Hi, we need a battery quadcopter with a steadied camera hung under it, for survey firms that map land and for site owners who want to keep watch from the air. We build to order, one customer at a time, about 50 a year, and customers bring different cameras. We're a small machining and nylon-printing shop with an assembly bench. We can't lay up carbon and we can't print metal. Parts and labour should stay under €6,000 without the camera.

It should fly 55 minutes with our usual camera: 410 g, body 120 x 67 x 34 mm, lens 40 mm long, 1/4-20 tripod thread. I want 5 kg ready to fly. Some customers will fit a camera up to 1 kg heavier, and our permit stops at 6.4 kg at take-off. At that weight it needs lift of at least twice its weight, and it has to survive a 3 g landing. With the propellers turning it must fit our 1.1 m square launch pad. The camera has to look anywhere from straight down to level, and to either side while the aircraft flies on. Standing on flat ground and looking down, the lens should be 30 mm clear.

It works in rain and dust, so IP54. Crews change the battery in the field with no tools. I also want an off switch on the outside that makes the motors dead whatever the software thinks. It has to suit what we already have: chargers for 25.2 V packs, rotor motors that bolt on with four M3 on a 25 mm circle, and camera mounts with four M3 holes on a 60 mm square.

## Design

**What the brief fixes**

- Weight at the permit limit is 6.4 × 9.81 = 63 N, so twice that is 31 N per rotor. I design for 39 N.
- A 3 g landing at 6.4 kg puts 47 N on each of four feet.
- A 25.2 V charger means six lithium cells in series.

**1. Propellers: 18 inch, on a 362 mm radius**

Hover at 5.75 kg, my mass estimate, takes 14.1 N per rotor. A 457 mm disc needs 84 W for that in theory, or 334 W for four. At 60% overall efficiency that is about 560 W, or 26 A.

- 15 inch propellers would need about 31 A, which leaves 52 minutes from the same pack. They lose.
- 20 inch would fit the pad, but the arm's free length grows from 302 to about 338 mm and it gets 1.4 times softer.

The 18 inch discs sweep a square of about 970 mm and clear each other by at least 50 mm. Each rotor leans 3° about its arm. At full thrust that adds 39 × sin 3° × 0.362 = 0.74 N m of yaw to the 0.9 N m of motor reaction.

**2. Battery: 30 cells, six by five**

Thirty 6 Ah cells hold 30 × 6 × 3.6 = 648 Wh. With a tenth in reserve, 27 Ah at 26 A gives 62 minutes. Six by four would save 0.45 kg but leaves about 57 minutes, which a headwind or a cold morning takes away.

For cameras more than 0.65 kg heavier, the same pack is built six by four. The middle cell of each group stays out, alike in all six, so case, plates and balance stay as they are. Four cells a group still bear 240 A.

**3. Arms tuned for stiffness**

Thrust puts 39 × 302 = 11.8 N m on the arm where it leaves the core, only 17 MPa in the tubes. Vibration decides instead, because the rotors turn at 60 to 68 Hz in hover and their blades pass at twice that.

- The arm is a bought 24 x 22 carbon tube with a second tube bonded into its first 200 mm. The pair gives about 125 N/mm at the motor; the outer tube alone gives 78.
- With core and mount included I expect about 80 N/mm. With 0.25 kg at the tip that rings near 90 Hz, between the two excitations.

**4. One titanium core, and a shell that carries little**

The arms meet in a milled cross, bonded and pinned in sockets 44 mm deep. A printed nylon hub would be tens of times softer. Aluminium has two thirds of titanium's stiffness in the same 26 mm height, and the socket walls are only 0.9 mm thick on their flats. Grade 2 titanium is worth its price in this one piece.

The body is then free to be 1.3 mm printed PA12. Moulded carbon would be lighter, but we can't make it, and its moulds don't pay at 50 a year. This choice costs us mass.

**5. Changing the battery in the rain**

- The lid turns 20°, which takes its three lugs under the rim, and squeezes a soft foam ring with about 45 N. Two spring fingers click where it is locked. Ordinary screws would need a tool.
- The pack drops over a central post, between two guides, onto a blind-mating connector. One thumb screw holds it. A webbing strap is screwed to its top, with a loop at either end that lies flat under the lid and takes a finger up to 26 mm thick. A printed lip would give the fingers only 5 mm for a pull of about 55 N, and a wet pack could slip.
- The pack passes the 174 mm mouth with about 1.7 mm to spare at its widest point.

**6. Legs that unscrew**

Each leg is a 10 x 0.8 mm 7075 tube, 31° off vertical. Landing bends it with 47 × sin 31° × 259 mm = 6.3 N m, or 127 MPa, a quarter of 7075's yield of about 500 MPa. It is glued into a socket with 13 mm flats that screws into a bracket on the arm, so a bent leg can be changed. An O-ring seals the socket where it leaves the body.

**7. A camera that turns about three axes**

With two axes the whole aircraft would have to turn to look aside. The gimbal has pan ±150°, roll ±35°, and tilt from 30° behind straight down to 20° above level.

- The camera sits between two cheeks in a U-shaped yoke, with a motor on one side and a bearing on the other. A one-sided arm would twist under the heavier camera.
- Slots in the cheeks and camera plate balance cameras up to 130 mm wide whose centre lies 23 to 41 mm above the base, so small direct-drive motors are enough. A 1.41 kg camera 5 mm out of balance needs 0.07 N m; the motors give 0.2 N m continuous and 0.4 N m peak.
- The pan arm is a milled aluminium box, 35 x 10 mm. It keeps 65% of a solid bar's bending stiffness with a third of the metal.
- Four silicone mounts carry the gimbal. Two posts catch it if they tear.

**8. Rotor drive**

A 340 rpm/V motor gives 0.028 N m/A, so 35 A yields 0.98 N m against the 0.9 N m of full thrust. Four take 140 A. The cells bear 300 A; fuse and connector are rated at 150 A.

**9. Dead means dead**

A latching button on the body feeds the main switch's transistors. When it is out, its other contact shorts their gates, with no software between. Reaching for it past turning blades could cost fingers, as their discs stand only 53 mm apart. The transmitter's stop switch therefore shorts the gates too, without the flight controller: one channel of the receiver goes straight to a pulse switch on the power board, which fires an optically coupled thyristor across them. The receiver is set to send no pulses there when it loses the link, so only the command fires it. The short cuts the receiver's own power, but the thyristor is fed through the button and holds until that is out.

**How the pieces are made**

- Shells, pods, battery case, yoke and shrouds: printed PA12, with no moulds. Closed hollows need openings to blow powder out.
- Core, motor mounts, leg brackets and pan arm: milled.
- Collars, sockets and battery post: turned.
- Flat plates, foam and rubber seals: cut by laser.
- Feet: moulded rubber.
- Bought: carbon tubes, motors, speed controllers, propellers, cells, connectors, radios, flight controller, gimbal motors and the pack's strap.

**Leads**

- Two power leads and a signal lead run inside each arm to a speed controller under the motor.
- Gimbal leads pass through the motors' hollow shafts, so they twist and don't drag.
- The satellite antenna and compass stand 164 mm from the centre, away from the battery's currents.

**Assembly**

1. Fit button, antenna strut and collars to the lower shell.
2. Put the leg brackets inside and screw the leg sockets into them from outside. Slide in the first lined arm, set the core on it and slide in the other three; bond and pin them.
3. Add legs, motor mounts, motors, speed controllers and pods.
4. Fit power board and flight controller from below, and the battery tray from above.
5. Bond on the upper shell with its lid ring. Close the antenna and belly hatch.
6. Hang the gimbal; fit and balance the camera.
7. Lower the battery, lock the lid, and fit the propellers last.

For service, the gimbal comes off with four screws and its plug, and then the belly hatch opens to the flight controller and radios. The power board comes out there too, once the battery plug's two leads are unsoldered. Each pod opens with screws. The arms are bonded, so a broken arm means a frame rebuild.

**Check against the brief**

- 55 minutes: 62 estimated in calm air; to be tested.
- 5 kg ready to fly: missed. Cells, rotor motors, propellers, arms, gimbal motors and camera alone come to 3.8 kg; I estimate 5.75 kg in all. Question to the buyer: will 5.75 kg do, or 5.3 kg with six by four cells and about 57 minutes in calm air, which wind or cold can pull below 55?
- Camera 1 kg heavier within 6.4 kg: missed. The gimbal is sized for it, but the permit leaves 0.65 kg. Such cameras need a six-by-four pack: 5.75 − 0.45 + 1 = 6.3 kg, for about 44 minutes. That is 0.1 kg inside the permit on an estimate, so it must be weighed before it flies.
- Twice the weight in lift: 4 × 39 / 63 = 2.5 on a full pack. Voltage falls in flight, and further with six by four cells, so the last minutes are to be tested with both packs. 31 N takes about 5,700 rpm, or 17 V before the motor's losses; the landing warning must come before the pack drops too low for that.
- 3 g landing: the leg tube holds; the screwed socket joint relies on its tightening and is to be tested. Its 47 × sin 31° × 285 mm = 6.9 N m would alone put 720 MPa in the stud's 4.6 mm neck, past yield. The preload that keeps the shoulder shut must first be calculated, or the stud made thicker.
- 1.1 m pad: met, about 970 mm.
- Straight down to level: met with the usual camera. Missed with large ones at the slots' far ends, which tilt only near straight down. The yoke needs longer arms to let them swing past its back; how long, and at what cost in stiffness and in balance about the pan axis, has to be worked out.
- Looking to either side: met, ±150°, but a leg stands in a level picture at about 55° to either side of nose and tail. Question to the buyer: is that allowed, or must the legs fold in flight?
- 30 mm under the lens: met, 38 mm with the usual camera. A lens that reaches more than 60 mm below the tilt axis needs longer legs. At full roll the yoke's ends come within 5 mm of the ground, so the gimbal should stand level for landing.
- IP54: to be tested. The motors are open, and the speed controllers rely on their coating. The camera has no cover, so it must be weatherproof itself or get a housing. With the lid off, rain can reach the power board, which needs a coating too.
- Battery change without tools: met; the strap's loops and the thumb screw are to be tried with gloves.
- Off switch: provided by the button and circuit in 9; to be tested on the finished board.
- Chargers, motor pattern and camera mount: met with 6 × 4.2 = 25.2 V, four M3 on a 25 mm circle and four on a 60 mm square, though each charger needs a lead with the pack's connector.
- €6,000: not costed; parts and labour must be priced before release. Printed shells without moulds, bought tubes and a single titanium piece serve it.

Two weak spots remain. A hard climb runs the rotors through the arms' 90 Hz; the arms' swing there is still to be calculated, and the propellers balanced to suit. The gimbal should ring near 29 Hz with the usual camera but nearer 20 Hz with the heaviest, so its control must then be tuned slower.

**Open points**

The model that follows doesn't have the longer yoke yet.

- Release waits for that yoke, for the price and sums still open above, and for the buyer's answers on weight and legs.
- With the 30-cell pack a camera may be at most 0.65 kg heavier, and less if the finished aircraft weighs more than 5.75 kg.

design.py (build123d, millimetres) builds the pieces and their assembly, and ends with product, the parts list, where each made piece names the folder of its shop programs. Its other words: bodies: what moves as one, the first standing still; joins: how the copies of a body hold; joints: a tree, each at 0 in the pose drawn; holds_by: the pair that keeps a setting, or hand, or load; stops: copies that meet at the end of a range; followers: pushed along until they touch; cables: drawn only; order: each copy with the way it comes from, and how far; show: about six seconds of the product at work; limbs: a latch, tab or flap that bends as part of its piece; yearly: how many are made in a year; spec: the ratings, loads, sizes and flows of such a product; turn: leaves its place by turning; drives: what moves each axis; tools: tool points with their payload; balances: it walks, flies, swims or balances. Part 1 of 4:

FILE: design.py
"""Survey quadcopter: sealed round body, titanium core, four direct-drive rotors and a three-axis camera gimbal."""

import functools
import math

from build123d import *


CUT = Mode.SUBTRACT
CENTRE, UP, DOWN = [(0, 0)], (0, 0, 1), (0, 0, -1)
BOND = 0.2  # play of a bonded round seat, on the diameter
LEAD_IN = 0.3
M3_CLEAR, M3_TAP, M3_SINK, M25_CLEAR, M25_TAP = 3.4, 2.5, 6.8, 2.9, 2.05
PIN_PLAY = 0.1  # round a bonded pin, on the diameter
PILOT, PILOT_CLEAR = 1.7, 2.5  # for 2.2 mm thread-forming screws
FOAM_T, FOAM_ROOM = 3, 2  # extra-soft closed-cell silicone foam, free and squeezed: it presses with 50 kPa; the lid's ring is of the softest grade, 25 kPa
PAD_T, PAD_ROOM = 2, 1.4  # a thinner sheet of the same foam
RUBBER_T = 1

# Airframe. The body's heights count from the arm plane; +x is the nose.
ARM_Z = 280
ARM_ANGLES = (315, 225, 135, 45)
SENSES = (1, -1, 1, -1)  # 1: the rotor turns anticlockwise, seen from above
BLADE_ANGLES = (50, -51, 38, -37)
MOTOR_R = 362
CANT = 3  # each rotor leans about its arm, to help yaw; the pins at both ends of the arm set it
ARM_D, ARM_WALL = 24, 1
ARM_ROOT, LINER_L = 16, 200  # a second tube lines the root: with core, mount and pod an arm rings at 83 to 92 Hz, between the hover of 60 to 68 Hz and its blade passing
ARM_PIN_R, MOUNT_PIN_X, ARM_PIN_D = 45, -39, 3
COLLAR_SEAT, COLLAR_D, COLLAR_FLANGE, COLLAR_OUT, COLLAR_IN = 120.5, 26.6, 29, 11, 7

CORE_REACH, CORE_HALF, CORE_ROUND, CORE_CORNER = 60, 13, 12, 8
CORE_WAY, CORE_WINDOW = 18, 16  # cable ways, small enough for the floor to carry each arm's moment across
CORE_TOP_HOLE, CORE_SPOT, CORE_ROOF = 4.5, 9, 1.8  # seat of the battery post's screw
CORE_WEB, WEB_ROOT, WEB_TIP, WEB_ROUND, WEB_MARK = 2, 42, 36, 7, 22
POST_SQUARE = 60  # payload face: 4 x M3 on a 60 mm square
POST_R = POST_SQUARE / math.sqrt(2)
TRAY_SPACER, BOARD_SPACER, HATCH_SPACER = 10, 25, 20

# Legs
LEG_D, LEG_WALL = 10, 0.8
LEG_ROOT, LEG_ANGLE, LEG_ROLL = 91, 60, 8.4  # where its line meets the arm, its angle to the arm, its turn about the arm
FOOT_D, FOOT_NECK, FOOT_TOP = 24, 14, 15
LEG_REACH = (ARM_Z - FOOT_D / 2) / math.sin(math.radians(LEG_ANGLE)) / math.cos(math.radians(LEG_ROLL))
BRACKET_D, BRACKET_FROM, BRACKET_TO, BRACKET_LUG, BRACKET_DROP, BRACKET_CORNER = 26.8, 2, 20, 12, 27.5, 4.5
SOCKET_SEAT, SOCKET_FLOOR, SOCKET_STUD, SOCKET_THREAD, SOCKET_NECK, SOCKET_RELIEF = 28, 11, 9, 6, 4.6, 2
LEG_SEAL_Z, LEG_SEAL_ROOT, LEG_SEAL_CORD, SLEEVE_BORE = 6.5, 11, 1.5, 13.4  # O-ring, squeezed by a fifth
SOCKET_D, SOCKET_L, SOCKET_TAPER = 13, 26, (1.35, 3)
SOCKET_COLLAR, COLLAR_FROM, SOCKET_FLATS, FLATS_FROM = 14.5, 15.5, 13, 17  # for a 13 mm spanner
LEG_L = round(LEG_REACH - SOCKET_SEAT - SOCKET_FLOOR, 1)

BODY_R, EQUATOR, UPPER_ARC, LOWER_ARC, SKIN = 120, 2, 150, 64, 1.3
SEAM_Z, RIM_Z = 16, 78
LAP, BELLY_Z, HATCH_R, HATCH_H, HATCH_FLOOR = 5, -52, 75, 7.5, 1.5
HATCH_PAD, HATCH_PORT_R, PAYLOAD_PORT, PLUG_BEND, PLUG_ARM = 2, 62, 20, 15.5, 24
HATCH_SEAL_R, SEAL_W, HATCH_RING, HATCH_SCREW_R, INSERT_D, INSERT_L = 78, 3, 4, 84, 4, 4  # the hatch's face seal and screws
BUTTON_D, BUTTON_PAD, BUTTON_L = 16, 3.5, 33
LID_R, LID_GAP, LID_TOP, LID_DOME, LID_EDGE = 100, 0.5, 96, 800, 9
BAND_HALF, BAND_RISE, BAND_DOME, BAND_FLANK, BAND_EDGE = 34.5, 4.6, 400, 50, 5
MOUTH_R, RING_T, LID_SEAL_R = 87, 2, 94.5
LUG_R, LUG_HALF, LUG_T, LID_TWIST = 90.5, 6, 2.5, 20  # twist lock
FINGER_T, FINGER_H, FINGER_ROOT, FINGER_NOSE, DETENT = 2, 4, -5, 7, 1  # two fingers click into the ring
SLIP_T = 0.25  # the lid turns on a PTFE film: under the seal's 45 N that takes 0.4 N m, the lugs 1.0 and the fingers 0.9, in all 12 N for each hand at the rim

# Pods: origin on the motor's axis in the arm plane, +x outward
POD_R, POD_TOP, POD_TOP_R, POD_MOUTH, POD_WALL = 36, 27, 31.3, 29.5, 1.2
CUP_DEPTH, CUP_FOOT_R, CUP_ROUND = 31, 33.8, 12
NECK_D, NECK_END, NECK_BLEND = 27, 43, 5
MOUNT_T, MOUNT_FACE, MOUNT_FLANGE, MOUNT_WALL = 3, 30, 2, 3
SPIGOT_L, SPIGOT_BORE, SPIGOT_NOSE, MOUNT_WAY, MOUNT_WAY_Z, MOUNT_OPEN = 22, 20, 0.4, 9, -5.2, 12
SPIGOT_D = ARM_D - 2 * ARM_WALL - BOND
ARM_L = MOTOR_R - MOUNT_FACE - MOUNT_FLANGE - ARM_ROOT
COWL_SCREW_Y, ESC_SCREW_Y, CUP_SCREWS, CUP_LEDGE = 31.5, 19, [(-21.5, 13), (21.5, -13)], 4.8
LEAD_D, LEAD_Y, LEAD_Z, SIGNAL_D, SIGNAL_Z, ARM_SEAL_T = 3, 2.4, -6.3, 1.6, -2.6, 2  # the leads where they leave the arm
ESC_W, ESC_L, ESC_H, ESC_PLATE, ESC_PAD = 24, 32, 8, 1.5, 0.5
BULLET_D, BULLET_L, PHASE_X, PHASE_PITCH = 4.4, 8, 2, 4.6  # 3.5 mm bullet plugs in their sleeves: they pass the mount's cable way
TONGUE = 12.5  # half the plate's width at the flange
MOUNT_OUTLINE = [(-MOUNT_FACE, -TONGUE), (-14, -TONGUE, 4.5), (-5, -22, 4.5), (-4, -34, 3), (4, -34, 3),
                 (5, -20, 4.5), (25, -17, 4), (25, -7, 3), (15, -7, 3.5), (15, 14, 4),
                 (5, 20, 4.5), (4, 34, 3), (-4, 34, 3), (-5, 20, 4.5), (-22, 17.5, 4), (-26.5, TONGUE, 4), (-MOUNT_FACE, TONGUE)]
RIB_END, RIB_NOSE, RIB_TOP = -16, 6, 7  # a rib runs from the flange into a scallop of the motor's base
MOUNT_RIB = [(-MOUNT_FACE, -TONGUE), (RIB_END, -RIB_NOSE, 7), (RIB_END, RIB_NOSE, 7), (-MOUNT_FACE, TONGUE)]

# Motor 5008: 4 x M3 on a 25 mm circle; propeller face with a 4 mm pilot and 2 x M3 at 12 mm
MOTOR_D, MOTOR_H, MOTOR_BASE, MOTOR_FOOT, MOTOR_PCD, MOTOR_TUBE, MOTOR_SHAFT = 56, 27, 46, 3.5, 25, 18, 4
STATOR_D, STACK_Z, STACK_H, SLOTS, POLES, SPOKES = 50, 10, 8, 24, 28, 8
MOTOR_BEARINGS = (1.5, 16)
PROP_SCREW_X, HUB_D, HUB_H, HUB_PLATE_D, HUB_PLATE_T = 6, 20, 7, 19, 2.5
# radius, leading edge y, trailing edge y, leading edge z, trailing edge z, thickness, 0 at the hub to 1 for an aerofoil
BLADE = [(6, 9, -9, 0, 0, 6.6, 0), (17, 9, -9, 0.2, -0.2, 6.4, 0), (28, 10.5, -12, 1.4, -1.6, 5.6, 0.4),
         (40, 14, -20.5, 3.5, -6, 4.8, 0.9), (56, 17, -25, 5, -8.5, 4.4, 1),
         (80, 19.5, -24.5, 5, -7.5, 4, 1), (110, 19.5, -21.5, 4, -5.5, 3.4, 1), (145, 17.5, -17.5, 3, -3.2, 2.8, 1), (178, 14.5, -14, 2.2, -1.8, 2.3, 1),
         (204, 12, -11, 1.7, -1.1, 1.8, 1), (219, 10.2, -9.3, 1.4, -0.8, 1.5, 1), (225, 8.6, -8.7, 1.2, -0.7, 1.4, 1), (228.5, 5, -8.3, 0.8, -0.7, 1.2, 1)]

# Satellite antenna
STRUT_W, STRUT_T, STRUT_ANGLE, STRUT_RUN, STRUT_KNEE, STRUT_BOW = 18, 15, 54, 41, 12, 50
STRUT_WAY, STRUT_SCREW_Y, STRUT_PAD, STRUT_SEAL, STRUT_LEAD, STRUT_RIB = 7, 6.3, 5, (17, 11), 3, 10
STRUT_COS, STRUT_SIN = math.cos(math.radians(STRUT_ANGLE)), math.sin(math.radians(STRUT_ANGLE))
PUCK_X = COLLAR_SEAT + STRUT_KNEE * STRUT_SIN + STRUT_RUN * STRUT_COS + STRUT_BOW * (1 - STRUT_SIN)
PUCK_Z = EQUATOR + STRUT_KNEE * (1 - STRUT_COS) + STRUT_RUN * STRUT_SIN + STRUT_BOW * STRUT_COS
PUCK_R, PUCK_SPLIT, PUCK_H, PUCK_CROWN, PUCK_WALL = 35, 7, 21, 24, 1.3
PUCK_SCREW_R, GROUND_D, GROUND_T, PATCH = 26, 62, 1.2, 25
STATIC_X, STATIC_D, MEMBRANE_D = 17, 6, 12  # the barometer's port

# Battery: 6 x 5 cells of size 21700 on a hexagonal grid, with a free bay every 60 degrees; the pack's +x is aft
CELL_D, CELL_L, CELL_PITCH = 21.5, 70.2, 22.8
PAPER_T, POLE_LAND, WELD_EYE = 0.2, 10, 3  # fish paper, the flat of each pole, and the hole in the plate round which it is welded
GROUP = [(1, 0), (2, 0), (1, 1), (2, 1), (1, 2)]  # one parallel group, in grid steps; the six-by-four pack for heavier cameras leaves (1, 1) empty
GROUP_EDGE = [(1, 0), (2, 0), (2, 1), (1, 2)]
PAIR_EDGE = [*GROUP_EDGE, (0, 2), (-1, 3), (-2, 3), (0, 1)]
PACK_WALL, PACK_FLOOR, PACK_GAP, PACK_SPLIT, PACK_LAP = 1, 1, 1.3, 40, 3
PACK_EDGE = CELL_D / 2 + PACK_GAP + PACK_WALL  # from the outer cells' centres
BULGE_R, BULGE_ANGLES = 71, (9, 28, 47)  # aft, the case bulges round its socket and leads, and so seats one way only
BUS_T, END_T, BUS_MARGIN, BUS_LUG, BUS_PLAY, POLE_D, BUS_ROOM = 0.2, 0.3, 7, 14, 0.8, 12, 0.6
HOLDER_T, HOLDER_Z, HOLDER_PLAY, HOLDER_SCOOP = 7.5, (20, 59), 0.15, 11
BAY_R, BAY_W, TAP_R, MONITOR_X, MONITOR_W, MONITOR_LEAD = 62.5, 9.3, 65.5, 63, 18, 45
END_BAYS = {0: 60, 5: -60}  # the plus and the minus group end in bays 108 mm apart
FUSE_L, FUSE_D, FUSE_TAB = 36, 9, (0.8, 6)
CELL_Z = PACK_FLOOR + BUS_ROOM + PAPER_T
BUS_Z = (CELL_Z - PAPER_T - BUS_T, CELL_Z + CELL_L + PAPER_T)
PACK_TOP = BUS_Z[1] + BUS_ROOM
SLEEVE_SCREW_R, COVER_HUB, COVER_SEAT = 8, 3, 2.3
STRAP_W, STRAP_T, STRAP_REACH, STRAP_FOLD, STRAP_SEAM, STRAP_GAP, CLAMP_D, CLAMP_T = 25, 1.2, 60, 13, 5, 0.4, 24, 0.8  # the pack is lifted by a loop at either end
SLEEVE_TOP = PACK_TOP - COVER_HUB
MAIN_X, MAIN_W, MAIN_T, MAIN_L, MAIN_NOSE, MAIN_PITCH, MAIN_LEAD = 73.5, 30, 15, 21, 12, 15, 6  # the connector mates as the pack slides down its post; 8 AWG leads
MAIN_EARS, EAR_D, EAR_T, MAIN_GAP, MAIN_PLAY, MAIN_LEAD_IN, MAIN_LUG = 41, 7, 3.5, 0.5, 0.3, 0.6, 40
WELL_Z = MAIN_NOSE + MAIN_GAP  # the socket's nose lies sunk in a well of the pack's floor
TRAY_T, TRAY_RIM, TRAY_RIB, TRAY_PLAY, TRAY_BEAM = 1.5, 6, 4, 0.4, 10
GUIDE_H, GUIDE_L, GUIDE_FLARE = 22, 14, 2.5  # two guides turn the pack into line before the connector meets
PACK_Z = CORE_HALF + TRAY_T + PAD_ROOM
PLUG_Z = TRAY_T + PAD_ROOM + MAIN_NOSE
STAY_D, STAY_THREAD, STAY_TAP, STAY_NOSE = 8, 4, 11, 1
STAY_L = round(PACK_Z + SLEEVE_TOP - CORE_HALF, 1)

# Avionics
BOARD_SIZE, BOARD_CORNER, BOARD_T, BOARD_HOLE, BOARD_SCREW = 104, 69, 1.6, 22, 3.2
BOARD_Z = -CORE_WEB / 2 - BOARD_SPACER - BOARD_T
XT60_R, XT60_PITCH, XT60_H, XT60_L = 44, 7.2, 8, 27
BATTERY_PADS, PAD_HOLE = [(-56, -8), (-56, 8)], 4.4  # plus and minus
SIGNAL_PLUGS = [(12, -52, 180), (49, 15, 90), (12, 52, 0), (-12, 52, 0)]  # the flight controller's supply and data bus, the button, the battery's monitor
SIGNAL_PLUG_H, GIMBAL_PLUG, GIMBAL_PLUG_H, GIMBAL_LEAD = 5.5, (58, 0, 270), 9, 3  # its lead has four 22 AWG wires
SHELF_DAMPERS, SHELF_DAMPER, SHELF_T = [(x, y) for x in (31, -31) for y in (14, -14)], 8, 1
BALL_D, BALL_WALL, BALL_NECK, BALL_BORE, BALL_LIP, BALL_LIP_T = 12, 0.6, 5, 3, 7.5, 1.2  # on four hollow balls, controller and brass plate ring at 13 to 37 Hz, well under the hover's 60
SHELF_Z = BOARD_Z - SHELF_DAMPER - SHELF_T
PILOT_Z = SHELF_Z - 5.5  # where the leads meet the flight controller
PILOT_BOX, PILOT_H, PILOT_SCREWS, PILOT_PLUGS, RADIO_R, RADIO = 46, 10.5, 36, 4, 56, (22, 36, 8)

# Gimbal: origin where the pan and roll axes cross; the camera looks straight down
GIMBAL_Z = 90
PLATE_T, DAMPER, DAMPER_R = 2, 12, 46
CATCH_L, CATCH_ANGLE, CATCH_HOLE, CATCH_WASHER = 16, 22.5, 9, (3.7, 11, 0.8)  # two posts catch the gimbal 2 mm down if its dampers tear
SERVO_D, SERVO_H, SERVO_BASE, SERVO_BORE, SERVO_FIXED_PCD, SERVO_OUT_PCD, SERVO_PLUG_R = 50, 22, 7, 8, 36, 20, 10
SERVO_BEARING, SERVO_BEARINGS, PAN_HOLE, PAN_SEAL = (12, 21, 5), (0.8, 10.5), 25, 30  # 6801 bearings
PAYLOAD_Z = ARM_Z + BELLY_Z - HATCH_PAD - PLATE_T - GIMBAL_Z
PAN_Z = PAYLOAD_Z - DAMPER - PLATE_T
PAN_FACE = PAN_Z - SERVO_H
PAN_STOP_R, TWIN_D, TWIN_PITCH = 29.5, 2.4, 2.2
BARREL_D, BARREL_WALL, BULKHEAD, CAP_T, NECK_WALL, YOKE_WALL = 58, 2, 3, 2.5, 1.5, 1.8
PRY_W, PRY_H, DRAIN_D = 8, 1.2, 2
ROLL_BACK, ROLL_ROOM, PAN_ROOM = -81, 9, 11
ROLL_X = ROLL_BACK + ROLL_ROOM + BULKHEAD
ROLL_SPLIT = -59.5
TONGUES, PAN_SKIRT = (60, 120, 240, 300), 6  # where the caps snap in
# The pan arm is a closed aluminium box from motor to motor; printed shrouds form the barrels at its ends. With the yoke it gives 0.034 mm/N at the camera, and rings at 29 Hz.
SPINE_W, SPINE_T, SPINE_BEND, SPINE_EDGE = 35, 10, 48, 2
SPINE_WALL, SPINE_SIDE, SPINE_PAD, SPINE_ROOT, SPINE_CUTTER = 1.4, 1.2, 5, 3, 5
ROLL_PAD, ROLL_WAY, PAN_PAD, PAN_WAY, SPINE_WAY = (-18, 16), (-5.5, 13.5), (16, -10.5), (-4.5, 4.5), 8.4  # from and to, along z and x; the cable ways' width
SPINE_PINS, SPINE_PIN_L = [(ROLL_X - SPINE_PAD / 2, -12), (11.5, PAN_FACE - SPINE_PAD / 2)], 10
NECK = [(8, -80, -61, 53, 5), (26, -80.5, -62.5, 45, 5), (42, -80.6, -67.4, 38.2, 3.6)]  # z, back and front x, width, corner
HUB_OPENING, HUB_COVER, HUB_COVER_T = 28, 33, 0.8  # the yoke's hub lies flush with its back, to leave a large camera room
YOKE_Y, YOKE_BACK, YOKE_BEND, YOKE_T, YOKE_H, YOKE_END_H, YOKE_EDGE = 99, -48.5, 38, 20, 44, 57, 5
YOKE_FRONT = YOKE_BACK + YOKE_T / 2
TILT_X, TILT_IN, TILT_OUT, DIMPLE_D, DIMPLE = 22, 88.5, 108, 32, 3
TILT_Y = TILT_IN + 1
PAN_RANGE, ROLL_RANGE, TILT_RANGE = 150, 35, (-30, 110)  # tilt counts from straight down
CHEEK_T, CHEEK_R, NEAR_CHEEK, CHEEK_SCREW_Z = 5, 18, -78, 10
FAR_CHEEK = TILT_Y - SERVO_H - CHEEK_T
BED_X, BED_T, BED_W, BED_TAP = -10, 5, 30, 7
# Slots balance a camera whose centre lies 23 to 41 above its base, from 6 behind its tripod socket to 35 ahead of it, and to either side.
CHEEK_SLOT, CHEEK_STEP, CHEEK_TAIL = (-44.5, -26.5), -19, 3  # from the tilt axis; the tails are thin, to pass the yoke's bend
TRIPOD_SLOT, TRIPOD_PITCH, BED_TONGUE = (-35, 6), 10, 43
PIVOT_D, PIVOT_L, PIVOT_HEAD, PIVOT_HEAD_H, PIVOT_THREAD, PIVOT_NECK, PIVOT_RELIEF, PIVOT_SLOT = 5.98, 12.5, 8, 3, 4, 3, 1, 1.5
BEARING_Y, BEARING_SEAT, BEARING_W, TILT_STOP_R, TILT_STOP_D = -89.8, 13.03, 5, 14, 4
CAMERA_X, CAMERA_Z = BED_X + BED_T + 0.9 * RUBBER_T, -2  # balanced, and a little bottom-heavy: without power it hangs level
CAMERA_Y, CAMERA_W, CAMERA_H, CAMERA_BACK, CAMERA_FRONT = -15, 120, 67, 24, -10
LENS_X, LENS_Y, LENS_D, LENS_L, TRIPOD_CLEAR = 29, 5, 52, 40, 6.6
CASE_Y, CASE_L, CASE_H, CASE_WALL, CASE_EARS, CASE_EAR_T, CASE_BOARD = -46, 45, 10.5, 1, 54, 3.4, 6.9  # low enough to pass the yoke at the end of the cheeks' slots
BED_WINDOW = (42, 32, 18)  # middle, length and width


def polar(r, angle):
    return r * math.cos(math.radians(angle)), r * math.sin(math.radians(angle))


def rod(d, z0, z1, mode=Mode.ADD):
    """A round bar, or a hole, along z at the current places."""
    with Locations((0, 0, (z0 + z1) / 2)):
        Cylinder(d / 2, abs(z1 - z0), mode=mode)


def block(x0, x1, y0, y1, z0, z1, mode=Mode.ADD):
    with Locations(((x0 + x1) / 2, (y0 + y1) / 2, (z0 + z1) / 2)):
        Box(abs(x1 - x0), abs(y1 - y0), abs(z1 - z0), mode=mode)


def taper(d0, d1, z0, z1, mode=CUT):
    """A countersink, lead-in or drill point from diameter d0 at z0 to d1 at z1."""
    (z0, d0), (z1, d1) = sorted([(z0, d0), (z1, d1)])
    with Locations((0, 0, (z0 + z1) / 2)):
        Cone(d0 / 2, d1 / 2, z1 - z0, mode=mode)


def tapped(d, core, depth, drilled):
    """A blind tapped hole from z = 0 down: the thread at its major diameter, then the tap drill and its point."""
    rod(d, -depth, 0, CUT)
    rod(core, -drilled, 0, CUT)
    taper(core, 0, -drilled, -drilled - 0.3 * core)


def shape(points, plane=Plane.XY):
    """A face through corners (x, y), or (x, y, radius) where it is rounded."""
    face = Face(Wire.make_polygon([(p[0], p[1], 0) for p in points]))
    for x, y, r in (p for p in points if len(p) == 3):
        face = face.fillet_2d(r, [face.vertices().sort_by_distance((x, y, 0))[0]])
    return plane * (face if face.normal_at().Z > 0 else -face)


def lathe(points, mode=Mode.ADD):
    """Revolves corners (r, z) about z."""
    revolve(shape(points, Plane.XZ), Axis.Z, mode=mode)


def sector(points, start, end):
    """The solid that corners (r, z) sweep about z from one angle to another."""
    return Solid.revolve(shape(points, Plane.XZ), end - start, Axis.Z).rotate(Axis.Z, start)


def arc_block(r0, r1, z0, z1, start, end):
    return sector([(r0, z0), (r1, z0), (r1, z1), (r0, z1)], start, end)


def along_x(x=0, y=0, z=0):
    """A place whose z runs along +x."""
    return Location((x, y, z), (0, 90, 0))


def along_y(x=0, y=0, z=0, way=1):
    """A place whose z runs along +y, or -y."""
    return Location((x, y, z), (-90 * way, 0, 0))


FLIP = Rot(180, 0, 0)
ARMS = [Rot(0, 0, angle) for angle in ARM_ANGLES]
CANTED = [arm * Rot(CANT * sense, 0, 0) for arm, sense in zip(ARMS, SENSES)]
BRACKETS = [arm * Pos(LEG_ROOT, 0, 0) * Rot(-LEG_ROLL * sense, 0, 0) for arm, sense in zip(ARMS, SENSES)]
LEG_LINE = Rot(0, 90 + LEG_ANGLE, 0)
POSTS = [Pos(*polar(POST_R, angle)) for angle in (0, 90, 180, 270)]
DAMPERS = [Pos(*polar(DAMPER_R, angle)) for angle in ARM_ANGLES]
CATCHES = [Pos(*polar(POST_R, angle + CATCH_ANGLE)) for angle in ARM_ANGLES[1::2]]
SERVO_FIXED = [Pos(*polar(SERVO_FIXED_PCD / 2, angle)) for angle in ARM_ANGLES]
SERVO_OUT = [Pos(*polar(SERVO_OUT_PCD / 2, angle)) for angle in ARM_ANGLES]
MOTOR_HOLES = [polar(MOTOR_PCD / 2, angle) for angle in ARM_ANGLES]
HATCH_SCREWS = [Pos(*polar(HATCH_SCREW_R, angle)) for angle in range(30, 360, 60)]
BUTTON = along_y(0, COLLAR_SEAT, EQUATOR)
PAYLOAD_AT, VENT_AT = (polar(HATCH_PORT_R, angle) for angle in (PAYLOAD_PORT, 315))
AERIALS_AT = [polar(HATCH_PORT_R, angle) for angle in (90, 270)]


# ---- Frame

def core_outline():
    quarter = [(CORE_REACH, -CORE_HALF), (CORE_REACH, CORE_HALF), (CORE_HALF, CORE_HALF, CORE_CORNER)]
    return quartered(quarter)


def web_outline():
    return quartered([(CORE_REACH, -CORE_HALF), (CORE_REACH, CORE_HALF), (WEB_ROOT, CORE_HALF, WEB_ROUND),
                      (WEB_TIP, WEB_TIP, WEB_ROUND), (CORE_HALF, WEB_ROOT, WEB_ROUND)])


def quartered(corners):
    """The corners four times, each a quarter turn further."""
    return [(c * x - s * y, s * x + c * y, *r) for c, s in ((1, 0), (0, 1), (-1, 0), (0, -1)) for x, y, *r in corners]


CORE_PINS = [Rot(0, 0, -45) * arm * Pos(ARM_PIN_R, 0, 0) for arm in CANTED]
CORE_MARKS = [(WEB_MARK, -WEB_MARK), (-WEB_MARK, WEB_MARK)]


def make_core():
    with BuildPart() as core:
        extrude(shape(core_outline()), CORE_HALF, both=True)
        rims = core.edges().filter_by(lambda e: abs(e.center().Z) > CORE_HALF - 0.1 and max(abs(e.center().X), abs(e.center().Y)) < CORE_REACH - 1)
        fillet(rims, CORE_ROUND)
        extrude(shape(web_outline()), CORE_WEB / 2, both=True)
        with PolarLocations(0, 4), Locations(along_x()):
            rod(CORE_WAY, 0, CORE_REACH, CUT)
            rod(ARM_D + BOND, ARM_ROOT, CORE_REACH, CUT)
            taper(ARM_D + BOND, ARM_D + BOND + 2 * LEAD_IN, CORE_REACH - LEAD_IN, CORE_REACH)
        rod(CORE_WINDOW, -CORE_HALF, 0, CUT)
        rod(CORE_TOP_HOLE, 0, CORE_HALF, CUT)
        rod(CORE_SPOT, 0, CORE_HALF - CORE_ROOF, CUT)
        with Locations(*CORE_PINS):  # each leans by its rotor's cant
            Hole((ARM_PIN_D + PIN_PLAY) / 2)
        with GridLocations(POST_SQUARE, POST_SQUARE, 2, 2):
            Hole(M3_CLEAR / 2)
        with Locations(*CORE_MARKS):  # these two webs go fore and aft; the aft hole takes the tray's fifth spacer
            Hole(M3_CLEAR / 2)
    return core.part


def make_arm():
    """The two pin holes are square to each other, so that one tube serves either cant."""
    with BuildPart() as arm:
        with Locations(along_x()):
            rod(ARM_D, 0, ARM_L)
            rod(ARM_D - 2 * ARM_WALL, 0, ARM_L, CUT)
        with Locations(Pos(ARM_PIN_R - ARM_ROOT, 0), along_y(MOTOR_R + MOUNT_PIN_X - ARM_ROOT)):
            Hole((ARM_PIN_D + PIN_PLAY) / 2)
    return arm.part


def make_arm_liner():
    """Bonded into the arm's root, with the pin holes in line.."""
    with BuildPart() as liner:
        with Locations(along_x()):
            rod(SPIGOT_D, 0, LINER_L)
            rod(SPIGOT_D - 2 * ARM_WALL, 0, LINER_L, CUT)
        with Locations((ARM_PIN_R - ARM_ROOT, 0)):
            Hole((ARM_PIN_D + PIN_PLAY) / 2)
    return liner.part


def collar_outside():
    """From the outer end to the inner one, as (r, z)."""
    r = COLLAR_D / 2
    return [(r - LEAD_IN, COLLAR_OUT), (r, COLLAR_OUT - LEAD_IN), (r, 4), (COLLAR_FLANGE / 2, 1), (COLLAR_FLANGE / 2, 0),
            (r, 0), (r, LEAD_IN - COLLAR_IN), (r - LEAD_IN, -COLLAR_IN)]


def make_arm_collar():
    with BuildPart() as collar:
        lathe([(0, COLLAR_OUT), *collar_outside(), (0, -COLLAR_IN)])
        Hole((ARM_D + BOND) / 2)
        taper(ARM_D + BOND, ARM_D + BOND + 2 * LEAD_IN, COLLAR_OUT - LEAD_IN, COLLAR_OUT)
    return collar.part


def bracket_section():
    """The ring round the arm and the lug below it."""
    with BuildSketch() as section:
        Circle(BRACKET_D / 2)
        Rectangle(BRACKET_LUG, BRACKET_DROP, align=(Align.CENTER, Align.MAX))
        fillet(section.vertices().filter_by(lambda v: -BRACKET_D / 2 < v.Y < -1), BRACKET_CORNER)
    return section.face()


def make_leg_bracket():
    with BuildPart() as bracket:
        extrude(Plane.YZ.offset(BRACKET_FROM) * bracket_section(), BRACKET_TO - BRACKET_FROM, dir=(1, 0, 0))
        with Locations(along_x()):
            rod(ARM_D + BOND, 0, BRACKET_TO, CUT)
            taper(ARM_D + BOND, ARM_D + BOND + 2 * LEAD_IN, BRACKET_TO - LEAD_IN, BRACKET_TO)
        with Locations(LEG_LINE):
            rod(40, SOCKET_SEAT, SOCKET_SEAT + 10, CUT)
            rod(SOCKET_THREAD, SOCKET_SEAT - SOCKET_STUD - 2, SOCKET_SEAT, CUT)
            rod(SOCKET_THREAD - 1, ARM_D / 4, SOCKET_SEAT, CUT)
    return bracket.part


def make_leg_socket():
    r, collar, stud = SOCKET_D / 2, SOCKET_COLLAR / 2, SOCKET_THREAD / 2
    with BuildPart() as socket:
        lathe([(0, -SOCKET_STUD), (stud - 0.7, -SOCKET_STUD), (stud, 0.7 - SOCKET_STUD), (stud, -SOCKET_RELIEF),
               (SOCKET_NECK / 2, -SOCKET_RELIEF), (SOCKET_NECK / 2, 0),
               (r - LEAD_IN, 0), (r, LEAD_IN), (r, COLLAR_FROM), (collar, COLLAR_FROM + collar - r),
               (collar, SOCKET_L - SOCKET_TAPER[1]), (collar - SOCKET_TAPER[0], SOCKET_L), (0, SOCKET_L)])
        with PolarLocations(SOCKET_FLATS / 2, 2):
            block(0, 1, -r, r, FLATS_FROM, SOCKET_L, CUT)
        rod(LEG_D + BOND, SOCKET_FLOOR, SOCKET_L, CUT)
        taper(LEG_D + BOND, 0, SOCKET_FLOOR, SOCKET_FLOOR - 0.3 * (LEG_D + BOND))
        add(arc_block(LEG_SEAL_ROOT / 2, r + 1, LEG_SEAL_Z - SOCKET_RELIEF / 2, LEG_SEAL_Z + SOCKET_RELIEF / 2, 0, 360), mode=CUT)
    return socket.part


def make_leg():
    with BuildPart() as leg:
        rod(LEG_D, 0, LEG_L)
        Hole(LEG_D / 2 - LEG_WALL)
    return leg.part


def make_foot():
    with BuildPart() as foot:
        Sphere(FOOT_D / 2)
        taper(FOOT_NECK + 1, FOOT_NECK, 0, FOOT_TOP, Mode.ADD)
        fillet(foot.edges().sort_by(Axis.Z)[-1], 1)
        rod(LEG_D + 0.1, 0, FOOT_TOP, CUT)
    return foot.part


# ---- Body

def body_radius(z, inset=0):
    arc = UPPER_ARC if z > EQUATOR else LOWER_ARC
    return BODY_R - arc + math.sqrt((arc - inset) ** 2 - (z - EQUATOR) ** 2)


def body_form(z0, z1, inset=0):
    """The bulged body between two heights, inset from its skin."""
    levels = [z0, EQUATOR, z1] if z0 < EQUATOR < z1 else [z0, z1]
    with BuildPart() as form:
        with BuildSketch(Plane.XZ):
            with BuildLine():
                for a, b in zip(levels, levels[1:]):
                    ThreePointArc(*[(body_radius(z, inset), z) for z in (a, (a + b) / 2, b)])
                Polyline((body_radius(z1, inset), z1), (0, z1), (0, z0), (body_radius(z0, inset), z0))
            make_face()
        revolve(axis=Axis.Z)
    return form.part.rotate(Axis.Z, 180)


def seam_groove():
    r = body_radius(SEAM_Z)
    lathe([(r - 0.45, SEAM_Z), (r + 0.55, SEAM_Z - 1), (r + 0.55, SEAM_Z + 1)], CUT)


def seal_groove(r):
    return arc_block(r - SEAL_W / 2 - 0.3, r + SEAL_W / 2 + 0.3, 0, FOAM_ROOM, 0, 360)


def strut_ribs():
    """Two upright ribs and a belt that spread a knock on the antenna over the shell.."""
    belt = body_radius(-8)
    with BuildPart() as ribs:
        with GridLocations(0, STRUT_W + 2.5, 1, 2):
            block(HATCH_R + 0.5, BODY_R, -1.25, 1.25, BELLY_Z, SEAM_Z)
        add(body_form(BELLY_Z + 0.5, SEAM_Z - 1.5, 0.7), mode=Mode.INTERSECT)
        add(body_form(BELLY_Z + HATCH_H - 0.5, SEAM_Z, STRUT_RIB), mode=CUT)
        add(arc_block(belt - 7, belt - 0.7, -9, -7, -39, 39))
    return ribs.part


def make_lower_shell():
    ribs = strut_ribs()
    with BuildPart() as shell:
        add(body_form(BELLY_Z, SEAM_Z))
        seam_groove()
        add(body_form(SEAM_Z, SEAM_Z + LAP, SKIN + 0.1))
        add(body_form(BELLY_Z + SKIN, SEAM_Z - 2, SKIN), mode=CUT)
        add(body_form(SEAM_Z - 3, SEAM_Z + LAP, 2 * SKIN + 0.1), mode=CUT)
        add(ribs)
        with Locations((0, 0, BELLY_Z)):  # the hatch's seat
            rod(2 * (HATCH_SEAL_R + SEAL_W), 0, HATCH_RING)
            with Locations(*HATCH_SCREWS):
                rod(INSERT_D + 5, 0, HATCH_H)
                rod(INSERT_D, 0, INSERT_L + 1.5, CUT)
            rod(2 * HATCH_R, 0, HATCH_H, CUT)
            add(seal_groove(HATCH_SEAL_R), mode=CUT)
        with Locations(BUTTON):
            rod(BUTTON_D + 6, -BUTTON_PAD, 0)
            rod(BUTTON_D + 0.2, -BUTTON_PAD, 0, CUT)
        with Locations(*ARMS), Locations(along_x()):
            rod(COLLAR_FLANGE + 0.6, COLLAR_SEAT - COLLAR_IN, COLLAR_SEAT)
            rod(COLLAR_D + 2 * BOND, COLLAR_SEAT - COLLAR_IN - 1, COLLAR_SEAT, CUT)
        with Locations(*BRACKETS), Locations(LEG_LINE):
            rod(SOCKET_D + 3, SOCKET_SEAT + 4, SOCKET_SEAT + 14.5)
            rod(SLEEVE_BORE, SOCKET_SEAT, SOCKET_SEAT + 15, CUT)
            taper(SLEEVE_BORE, SLEEVE_BORE + 0.8, SOCKET_SEAT + 13.5, SOCKET_SEAT + 14.5)
        with BuildSketch(Plane.YZ.offset(COLLAR_SEAT)):
            with Locations((0, EQUATOR)):
                RectangleRounded(STRUT_W + 3, STRUT_T + 3, 4.5)
        extrude(amount=-STRUT_PAD)
        with BuildSketch(Plane.YZ.offset(COLLAR_SEAT)):  # room of the strut's seal
            with Locations((0, EQUATOR)):
                RectangleRounded(STRUT_SEAL[0] + 0.4, STRUT_SEAL[1] + 0.4, 3.2)
        extrude(amount=-FOAM_ROOM, mode=CUT)
        with Locations(along_x(COLLAR_SEAT, 0, EQUATOR)):
            rod(STRUT_WAY, -STRUT_PAD, 0, CUT)
            with Locations((0, STRUT_SCREW_Y), (0, -STRUT_SCREW_Y)):
                rod(PILOT_CLEAR, -STRUT_PAD, 0, CUT)
    return shell.part


def make_upper_shell():
    with BuildPart() as shell:
        add(body_form(SEAM_Z, RIM_Z))
        add(body_form(SEAM_Z, RIM_Z, SKIN), mode=CUT)
        seam_groove()
    return shell.part


LUGS = (60, 180, 300)
LUG_TOP = RIM_Z - RING_T
LID_SEAL_Z = RIM_Z + LID_GAP - SLIP_T - FOAM_ROOM
FINGERS = [(90 + FINGER_ROOT, 90 + FINGER_NOSE), (270 - FINGER_ROOT, 270 - FINGER_NOSE)]  # the angles of root and nose, clear of the pack's bulge


def detent(angle, z0, z1, play=0):
    """A finger's nose, or with play its notch in the ring: both flanks lie at 45 degrees."""
    root, tip, half = MOUTH_R - 1, MOUTH_R + DETENT + play, 0.5 + play / 2
    flank = [(root, half + tip - root), (tip, half)]
    return Solid.extrude(shape([*flank, *[(r, -y) for r, y in flank[::-1]]], Plane.XY.offset(z0)), (0, 0, z1 - z0)).rotate(Axis.Z, angle)


def make_lid_ring():
    with BuildPart() as ring:
        add(body_form(LUG_TOP - LAP, RIM_Z, SKIN + 0.05))
        add(body_form(LUG_TOP - LAP, LID_SEAL_Z - 1.5, 2 * SKIN), mode=CUT)
        rod(2 * LUG_R + 2.6, LUG_TOP - LAP, LUG_TOP, CUT)
        Hole(MOUTH_R)
        with Locations((0, 0, LID_SEAL_Z)):
            add(seal_groove(LID_SEAL_R), mode=CUT)
        for _, nose in FINGERS:  # where the lid is locked, and where it lifts off
            add([detent(nose, LUG_TOP, RIM_Z, 0.2), detent(nose + LID_TWIST, LUG_TOP, RIM_Z, 0.6)], mode=CUT)
        for lug in LUGS:
            add(arc_block(MOUTH_R + 0.5, LUG_R + 2.5, LUG_TOP - LUG_T, LUG_TOP, lug - LUG_HALF - 3, lug - LUG_HALF))
            add(arc_block(MOUTH_R + 0.5, LUG_R + 2.5, LUG_TOP - LUG_T, LUG_TOP, lug + LID_TWIST + LUG_HALF, lug + LID_TWIST + LUG_HALF + 3))
            add(arc_block(MOUTH_R - 1, LUG_R + 0.8, LUG_TOP, RIM_Z, lug + LID_TWIST - LUG_HALF - 0.5, lug + LID_TWIST + LUG_HALF + 0.5), mode=CUT)
    return ring.part


def make_face_seal(r, thickness=FOAM_T):
    with BuildPart() as seal:
        rod(2 * r + SEAL_W, 0, thickness)
        Hole(r - SEAL_W / 2)
    return seal.part


def dome(r, top, arc, bottom, edge=0):
    """A round block with a spherical top and a rounded edge."""
    height = lambda at: top - arc + math.sqrt(arc ** 2 - at ** 2)
    with BuildPart() as form:
        with BuildSketch(Plane.XZ) as section:
            with BuildLine():
                ThreePointArc((0, top), (r / 2, height(r / 2)), (r, height(r)))
                Polyline((r, height(r)), (r, bottom), (0, bottom), (0, top))
            make_face()
            if edge:
                fillet(section.vertices().group_by(Axis.X)[-1].sort_by(Axis.Y)[-1], edge)
        revolve(axis=Axis.Z)
    return form.part


def lid_form(inset, bottom):
    """The dome and its raised band, inset from the skin."""
    run = 1 / math.tan(math.radians(BAND_FLANK))
    half = BAND_HALF - inset / math.sin(math.radians(BAND_FLANK))
    flank = [(half + 10 * run, LID_TOP - 10), (half - 10 * run, LID_TOP + 10)]
    with BuildPart() as form:
        add(dome(LID_R - LID_EDGE, LID_TOP + BAND_RISE - inset, BAND_DOME - inset, bottom))
        extrude(shape([*flank, *[(-y, z) for y, z in flank[::-1]]], Plane.YZ), LID_R, both=True, mode=Mode.INTERSECT)
        fillet(form.edges().filter_by(lambda e: abs(e.center().Y) > BAND_HALF / 2 and e.center().Z > LID_TOP - 2), BAND_EDGE - inset)
        add(dome(LID_R - inset, LID_TOP - inset, LID_DOME - inset, bottom, LID_EDGE - inset))
    return form.part


def make_lid():
    seat, spigot, foot = RIM_Z + LID_GAP, MOUTH_R - 0.6, LUG_TOP - LUG_T
    with BuildPart() as lid:
        add(lid_form(0, seat))
        add(lid_form(SKIN, seat + 1.5), mode=CUT)
        rod(2 * spigot, foot, seat)
        rod(2 * spigot - 3, foot, seat + 2, CUT)
        for lug in LUGS:  # each with a ramp that draws the lid onto its seal
            add(arc_block(spigot - 1, LUG_R, foot, LUG_TOP, lug - LUG_HALF, lug + LUG_HALF))
            with Locations(Rot(0, 0, lug - LUG_HALF) * Pos(spigot + 3.1, 0, LUG_TOP) * Rot(10, 0, 0)):
                block(-3, 3, -2, 9, -1.3, 1, CUT)
        for root, nose in FINGERS:  # each is cut free of the spigot above and at its tip
            way = math.copysign(1, nose - root)
            add(arc_block(spigot - FINGER_T, spigot - 1, foot, seat + 1, *sorted((root - 4 * way, root))))
            add(arc_block(spigot - FINGER_T, spigot + 0.1, foot, seat, *sorted((root, nose + 3 * way))), mode=CUT)
            add(arc_block(spigot - FINGER_T, spigot, foot, foot + FINGER_H, *sorted((root, nose + 2 * way))))
            add(detent(nose, foot, foot + FINGER_H))
    return lid.part


HATCH_POST = BOARD_Z - HATCH_SPACER - BELLY_Z
RADIOS = [Rot(0, 0, angle) * Pos(RADIO_R, 0, HATCH_FLOOR) for angle in (45, 225)]


def make_belly_hatch():
    """Its flange stands proud of the belly and lies on a foam ring, so that it drops once its screws are out.."""
    r, flange = HATCH_R - 0.5, HATCH_SCREW_R + 4
    with BuildPart() as hatch:
        lathe([(0, 0), (r - 3.5, 0), (r - 1.5, -HATCH_PAD), (flange, -HATCH_PAD, 0.8), (flange, 0), (r, 0), (r, HATCH_H - 0.8), (r - 0.8, HATCH_H),
               (r - 2, HATCH_H), (r - 2, HATCH_FLOOR), (0, HATCH_FLOOR)])
        with Locations(*[Rot(0, 0, angle) for angle in (0, 75, 110, 145, 180, 255, 290, 335)]):  # ribs between the ports and the radios
            block(POST_R - 1, r - 1, -0.6, 0.6, 1, 3.5)
        add(arc_block(POST_R - 1, POST_R + 1, 1, 3.5, 0, 360))
        with Locations(*POSTS):  # clamped against the spacers' closed ends, these posts seal as nylon washers do
            rod(10, -HATCH_PAD, HATCH_POST)
        with Locations(*POSTS, *HATCH_SCREWS):
            Hole(M3_CLEAR / 2)
        for places, d in (([PAYLOAD_AT], 10.2), ([VENT_AT], 8.2), (AERIALS_AT, 6.6)):
            with Locations(*places):
                Hole(d / 2)
    return hatch.part


# ---- Pods

def pod_form(inset):
    """The pod without its neck: a barrel that narrows to the motor's mouth above and is rounded below."""
    with BuildPart() as form:
        with BuildSketch(Plane.XZ) as section:
            with BuildLine():
                TangentArc((POD_R - inset, 0), (POD_TOP_R - inset, POD_TOP), tangent=(0, 1))
                TangentArc((POD_R - inset, 0), (CUP_FOOT_R - inset, inset - CUP_DEPTH), tangent=(0, -1))
                Polyline((POD_TOP_R - inset, POD_TOP), (0, POD_TOP), (0, inset - CUP_DEPTH), (CUP_FOOT_R - inset, inset - CUP_DEPTH))
            make_face()
            fillet(section.vertices().group_by(Axis.Y)[0].sort_by(Axis.X)[-1], CUP_ROUND - inset)
        revolve(axis=Axis.Z)
    return form.part


@functools.cache
def pod_skin():
    """Cowl and cup as one hollow body, with the neck blended in."""
    with BuildPart() as skin:
        add(pod_form(0))
        with Locations(along_x()):
            rod(NECK_D, -NECK_END, -POD_R / 2)
        fillet(skin.edges().filter_by(GeomType.BSPLINE), NECK_BLEND)
        add(pod_form(POD_WALL), mode=CUT)
        with Locations(along_x()):
            rod(ARM_D + 0.4, -NECK_END, -POD_R / 2, CUT)
    return skin.part


def make_pod_cowl():
    with BuildPart() as cowl:
        add(pod_skin())
        split(bisect_by=Plane.XY)
        lathe([(POD_MOUTH, POD_TOP), (POD_MOUTH, POD_TOP - 4), (POD_TOP_R + 0.4, POD_TOP - 4), (POD_TOP_R - 0.6, POD_TOP)])
        for side in (1, -1):  # screw bosses
            extrude(shape([(POD_MOUTH - 0.5, MOUNT_T), (POD_R - 0.8, MOUNT_T), (POD_R - 1.6, 12), (POD_R - 2.8, 18), (POD_MOUTH - 0.5, 12)],
                          Plane.XZ.rotated((0, 0, 90 * side))), 3, both=True)
            with Locations((0, side * COWL_SCREW_Y)):
                rod(PILOT, MOUNT_T, MOUNT_T + 7.5, CUT)
    return cowl.part


def make_pod_cup():
    with BuildPart() as cup:
        with Locations(*CUP_SCREWS):  # screw wells
            rod(8.4, -CUP_DEPTH, 0)
        add(pod_form(POD_WALL / 2), mode=Mode.INTERSECT)
        add(pod_skin())
        split(bisect_by=Plane.XY, keep=Keep.BOTTOM)
        with Locations(*CUP_SCREWS):
            rod(6.2, -CUP_DEPTH, -CUP_LEDGE, CUT)
            Hole(M3_CLEAR / 2)
        with BuildSketch(Plane.XY.offset(-CUP_DEPTH)):  # air and drain slots
            with GridLocations(5, 0, 5, 1):
                SlotOverall(22, 2, rotation=90)
        extrude(amount=POD_WALL, mode=CUT)
    return cup.part


def make_motor_mount():
    shoulder = -MOUNT_FACE - MOUNT_FLANGE
    with BuildPart() as mount:
        extrude(shape(MOUNT_OUTLINE), MOUNT_T)
        extrude(shape(MOUNT_RIB), RIB_TOP)
        with Locations(along_x()):
            rod(ARM_D, shoulder, -MOUNT_FACE)
            rod(SPIGOT_D, shoulder - SPIGOT_L + SPIGOT_NOSE, shoulder)
            taper(SPIGOT_D - 2 * SPIGOT_NOSE, SPIGOT_D, shoulder - SPIGOT_L, shoulder - SPIGOT_L + SPIGOT_NOSE, Mode.ADD)
            rod(SPIGOT_BORE, shoulder - SPIGOT_L, -MOUNT_FACE - MOUNT_WALL, CUT)
        with Locations(along_y(MOUNT_PIN_X)):
            rod(ARM_PIN_D + PIN_PLAY, -ARM_D / 2, ARM_D / 2, CUT)
        with Locations(along_x(z=MOUNT_WAY_Z)):
            rod(MOUNT_WAY, shoulder - 2, -MOUNT_FACE, CUT)
        Hole(MOUNT_OPEN / 2)
        with Locations(*MOTOR_HOLES):
            Hole(M3_CLEAR / 2)
            taper(M3_SINK, 0, 0, M3_SINK / 2)
        with Locations(*CUP_SCREWS):
            Hole(3 / 2)
        with GridLocations(0, 2 * ESC_SCREW_Y, 1, 2):
            Hole(2.5 / 2)
        with GridLocations(0, 2 * COWL_SCREW_Y, 1, 2):
            Hole(PILOT_CLEAR / 2)
    return mount.part


def make_arm_seal():
    """Stretched over the plugs of the arm's three leads, and stuck on the mount's flange inside the pod, whose z is its y.."""
    with BuildPart() as seal:
        rod(ARM_D, 0, ARM_SEAL_T)
        split(bisect_by=Plane.XZ)
        with Locations((LEAD_Y, LEAD_Z), (-LEAD_Y, LEAD_Z)):
            Hole(LEAD_D / 2 - 0.15)
        with Locations((0, SIGNAL_Z)):
            Hole(SIGNAL_D / 2 - 0.08)
    return seal.part


def esc_outline():
    with BuildSketch() as outline:
        RectangleRounded(ESC_W, ESC_L, 2)
        SlotCenterToCenter(2 * ESC_SCREW_Y, 8, rotation=90)
        with GridLocations(0, 2 * ESC_SCREW_Y, 1, 2):
            Circle(1.4, mode=CUT)
    return outline.face()


def make_thermal_pad():
    with BuildPart() as pad:
        extrude(esc_outline(), ESC_PAD, dir=(0, 0, 1))
    return pad.part


def make_speed_controller():  # heat plate, switches, board, capacitors, and sockets with the plugs of its six leads
    with BuildPart() as esc:
        extrude(esc_outline(), ESC_PLATE, dir=(0, 0, -1))
        with GridLocations(9, 9, 2, 3):
            block(-3, 3, -2.5, 2.5, -3, -ESC_PLATE)
        block(-ESC_W / 2, ESC_W / 2, -ESC_L / 2, ESC_L / 2, -4.6, -3)
        block(-ESC_W / 2, 4 - ESC_W / 2, -6, 6, -ESC_H, -ESC_PLATE)
        for y, z, d in ((LEAD_Y, LEAD_Z, BULLET_D), (-LEAD_Y, LEAD_Z, BULLET_D), (0, SIGNAL_Z, SIGNAL_D + 0.6)):  # plus and minus are of opposite sexes
            with Locations(along_x(-ESC_W / 2, y, z + ESC_PAD)):
                rod(d, -BULLET_L, 1)
        with Locations((PHASE_X, 0)), GridLocations(0, PHASE_PITCH, 1, 3):
            rod(BULLET_D, -ESC_H - BULLET_L, -4)
        with Locations(along_x(0, 11, -8.2), along_x(0, -11, -8.2)):
            rod(8, -8, 8)
    return esc.part


def make_motor_base():
    with BuildPart() as base:
        with BuildSketch():
            Circle(MOTOR_BASE / 2)
            with PolarLocations(MOTOR_BASE / 2 + 2, 4):
                Circle(10, mode=CUT)
        extrude(amount=MOTOR_FOOT)
        rod(MOTOR_TUBE, 0, MOTOR_BEARINGS[1] + 4)
        Hole(4)
        rod(9, 0, MOTOR_BEARINGS[0] + 4, CUT)
        rod(9, MOTOR_BEARINGS[1], MOTOR_H, CUT)
        with Locations(*MOTOR_HOLES):
            Hole(3 / 2)
    return base.part

def make_motor_stator():
    with BuildPart() as stator:
        with BuildSketch(Plane.XY.offset(STACK_Z)):
            Circle(STATOR_D / 2)
            Circle(STATOR_D / 2 - 1, mode=CUT)
            with PolarLocations(STATOR_D / 2, SLOTS, 180 / SLOTS):
                Rectangle(4, 1.2, mode=CUT)
            with PolarLocations(STATOR_D / 2 - 6, SLOTS):
                Rectangle(11, 1.4)
            Circle(STATOR_D / 2 - 10)
            Circle(MOTOR_TUBE / 2, mode=CUT)
        extrude(amount=STACK_H)
    return stator.part


def make_motor_coils():
    inner, outer = STATOR_D / 2 - 9.5, STATOR_D / 2 - 1.3
    with BuildPart() as coil:
        extrude(shape([(-1.75, STACK_Z - 2.5), (1.75, STACK_Z - 2.5), (1.75, STACK_Z + STACK_H + 5, 1.4), (-1.75, STACK_Z + STACK_H + 5, 1.4)],
                      Plane.YZ.offset(inner)), outer - inner)
        block(0, STATOR_D, -0.7, 0.7, STACK_Z, STACK_Z + STACK_H, CUT)
    with BuildPart() as coils:
        add(arc_block(inner + 2, outer - 1, STACK_Z - 3.5, STACK_Z - 2, 0, 360))
        with PolarLocations(0, SLOTS):
            add(coil.part)
    return coils.part


def make_motor_bell():
    r, bore = MOTOR_D / 2, STATOR_D / 2 + 0.3
    with BuildPart() as bell:
        lathe([(0, MOTOR_H), (9, MOTOR_H), (9, MOTOR_H - 1), (r - 1, MOTOR_H - 1), (r, MOTOR_H - 2), (r, 5), (bore, 5),
               (bore, MOTOR_H - 3), (9, MOTOR_H - 3), (9, MOTOR_H - 6), (0, MOTOR_H - 6)])
        with PolarLocations(bore, POLES):  # gaps between the magnets
            block(-0.5, 1.4, -0.5, 0.5, 5, MOTOR_H - 6, CUT)
        for spoke in range(SPOKES):
            extrude(shape([(12, -3.4, 1.5), (23.5, -8.3, 1.5), (25.4, 0, 20), (23.5, 8.3, 1.5), (12, 3.4, 1.5)],
                          Plane.XY.rotated((0, 0, (spoke + 0.5) * 360 / SPOKES)).offset(MOTOR_H)), -4, mode=CUT)
        rod(MOTOR_SHAFT, 0.3, MOTOR_H + 5)
        rod(6.5, MOTOR_BEARINGS[0] - 0.7, MOTOR_BEARINGS[0] - 0.1)  # circlip
        with GridLocations(2 * PROP_SCREW_X, 0, 2, 1):
            rod(3, MOTOR_H - 5, MOTOR_H, CUT)
    return bell.part


def make_ring(bore, outside, width):
    with BuildPart() as ring:
        rod(outside, 0, width)
        Hole(bore / 2)
    return ring.part


def blade_section(row, side, sense):
    """The section at one radius of the blade on that side of the hub: its back, then its face."""
    r, lead, trail, rise, drop, thick, foil = row
    points = []
    for step in range(17):
        chord, high = polar(1, 22.5 * step)
        chord *= side * sense
        fullness = math.copysign(abs(round(high, 9)) ** (0.55 + 0.45 * foil), high) * (1 + 0.45 * foil * chord) / (1 + 0.08 * foil)
        y = (lead + trail) / 2 + chord * (lead - trail) / 2
        z = (rise + drop) / 2 + chord * (rise - drop) / 2 + thick / 2 * fullness + 0.035 * foil * (lead - trail) * high ** 2
        points.append((side * r, side * sense * y, HUB_H / 2 + z))
    return Wire([Edge.make_spline(half, parameters=list(range(9))) for half in (points[:9], points[8:])])


def make_propeller(sense):
    with BuildPart() as propeller:
        add(Solid.make_loft([*[blade_section(row, -1, sense) for row in BLADE[::-1]], *[blade_section(row, 1, sense) for row in BLADE]]))
        rod(HUB_D, 0, HUB_H)
        Hole(MOTOR_SHAFT / 2 + 0.02)
        with GridLocations(2 * PROP_SCREW_X, 0, 2, 1):
            Hole(1.6)
    return propeller.part


def make_hub_plate():
    with BuildPart() as plate:
        rod(HUB_PLATE_D, 0, HUB_PLATE_T)
        Hole(MOTOR_SHAFT / 2)
        with GridLocations(2 * PROP_SCREW_X, 0, 2, 1):
            Hole(1.6)
    return plate.part


# ---- Satellite antenna

def strut_path():
    with BuildLine(Plane.XZ) as path:
        knee = JernArc((COLLAR_SEAT, EQUATOR), (1, 0), STRUT_KNEE, STRUT_ANGLE)
        run = PolarLine(knee @ 1, STRUT_RUN, STRUT_ANGLE)
        JernArc(run @ 1, run % 1, STRUT_BOW, 90 - STRUT_ANGLE)
    return path.wire()


def make_antenna_strut():
    path = strut_path()
    with BuildPart() as strut:
        with BuildSketch(Plane.YZ.offset(COLLAR_SEAT)):
            with Locations((0, EQUATOR)):
                RectangleRounded(STRUT_W, STRUT_T, 3)
                Circle(STRUT_WAY / 2, mode=CUT)
        sweep(path=path)
        with Locations(along_x(COLLAR_SEAT, 0, EQUATOR), Pos(PUCK_X, 0, PUCK_Z) * FLIP), GridLocations(0, 2 * STRUT_SCREW_Y, 1, 2):
            rod(PILOT, 0, 6.5, CUT)
    return strut.part


def make_strut_seal():
    """Shuts the strut's foot round its lead and screws.."""
    with BuildPart() as seal:
        with BuildSketch():
            RectangleRounded(*STRUT_SEAL, 3)
            Circle(STRUT_LEAD / 2 - 0.3, mode=CUT)
            with GridLocations(2 * STRUT_SCREW_Y, 0, 2, 1):
                Circle(1.1, mode=CUT)
        extrude(amount=FOAM_T)
    return seal.part


def make_antenna_base():
    inner = PUCK_R - PUCK_WALL
    with BuildPart() as base:
        lathe([(0, 0), (PUCK_R - 4, 0, 4), (PUCK_R, 4.5, 2), (PUCK_R, PUCK_SPLIT), (inner - 0.15, PUCK_SPLIT), (inner - 0.15, PUCK_SPLIT + 1.2),
               (inner - 1.2, PUCK_SPLIT + 1.2), (inner - 1.2, 4.5), (PUCK_R - 5.5, 2), (0, 2)])
        Hole(STRUT_WAY / 2)
        with Locations((STATIC_X, 0)):
            Hole(STATIC_D / 2)
        with GridLocations(0, 2 * STRUT_SCREW_Y, 1, 2):
            Hole(PILOT_CLEAR / 2)
        with PolarLocations(PUCK_SCREW_R, 4, 45):
            rod(7, 1, PUCK_SPLIT)
            rod(4.8, 0, PUCK_SPLIT / 2, CUT)
            Hole(PILOT_CLEAR / 2)
    return base.part


def make_membrane():
    with BuildPart() as membrane:
        rod(MEMBRANE_D, 0, 0.3)
    return membrane.part


def make_antenna_dome():
    inner, shoulder = PUCK_R - PUCK_WALL, PUCK_H - 3
    with BuildPart() as cover:
        lathe([(0, PUCK_SPLIT), (PUCK_R, PUCK_SPLIT), (PUCK_R, PUCK_SPLIT + 4, 3), (PUCK_CROWN + 4, shoulder, 2), (0, shoulder)])
        add(dome(PUCK_CROWN, PUCK_H, 220, shoulder, 1.4))
        lathe([(0, PUCK_SPLIT), (inner, PUCK_SPLIT), (inner, PUCK_SPLIT + 3.4), (PUCK_CROWN + 3.4, shoulder - PUCK_WALL),
               (PUCK_CROWN - 1.5, shoulder - PUCK_WALL), (PUCK_CROWN - 2, shoulder + 0.3), (0, PUCK_H - PUCK_WALL)], CUT)
        with PolarLocations(PUCK_SCREW_R, 4, 45):
            rod(5, PUCK_SPLIT + GROUND_T, shoulder - 1)
            rod(PILOT, PUCK_SPLIT, PUCK_SPLIT + 7.5, CUT)
    return cover.part


def make_satellite_receiver():  # ground plane, receiver can, plug and barometer
    with BuildPart() as board:
        rod(GROUND_D, 0, GROUND_T)
        block(-24, -8, -6, 6, -2.4, 0)
        block(-2.5, 2.5, -3.5, 3.5, -3, 0)
        block(STATIC_X - 2.5, STATIC_X + 2.5, -1.5, 1.5, -1, 0)
        with PolarLocations(PUCK_SCREW_R, 4, 45):
            Hole(PILOT_CLEAR / 2)
    return board.part


def make_antenna_patch():
    with BuildPart() as patch:
        with BuildSketch():
            RectangleRounded(PATCH, PATCH, 2.5)
        extrude(amount=4)
    return patch.part


# ---- Battery

def grid(step, group=0):
    """The place of a grid step in one of the six groups."""
    i, j = step
    (ax, ay), (bx, by) = polar(i * CELL_PITCH, 60 * group), polar(j * CELL_PITCH, 60 + 60 * group)
    return ax + bx, ay + by


SLEEVE_SCREWS = [polar(SLEEVE_SCREW_R, angle) for angle in (30, 150, 270)]
MAIN_SCREWS = [(MAIN_X, side * MAIN_EARS / 2) for side in (1, -1)]
TRAY_POSTS = [*POSTS, Pos(math.hypot(WEB_MARK, WEB_MARK), 0)]
END_LUGS = {group: Rot(0, 0, angle) * Pos(BAY_R, 0, 0) for group, angle in END_BAYS.items()}


def pack_corners(bulge):
    """The centres of the twelve outer cells; the bulge stands in place of the four aft ones."""
    cells = [grid(step, group) for group in range(6) for step in GROUP[-2:]]
    return [*[polar(BULGE_R, angle) for angle in BULGE_ANGLES], *cells[2:-2], *[polar(BULGE_R, -angle) for angle in BULGE_ANGLES[::-1]]] if bulge else cells


def pack_outline(margin, bulge=True):
    """Round the pack's corners, that far from them."""
    with BuildSketch(mode=Mode.PRIVATE) as outline:
        add(shape(pack_corners(bulge)))
        offset(amount=margin)
    return outline.face()
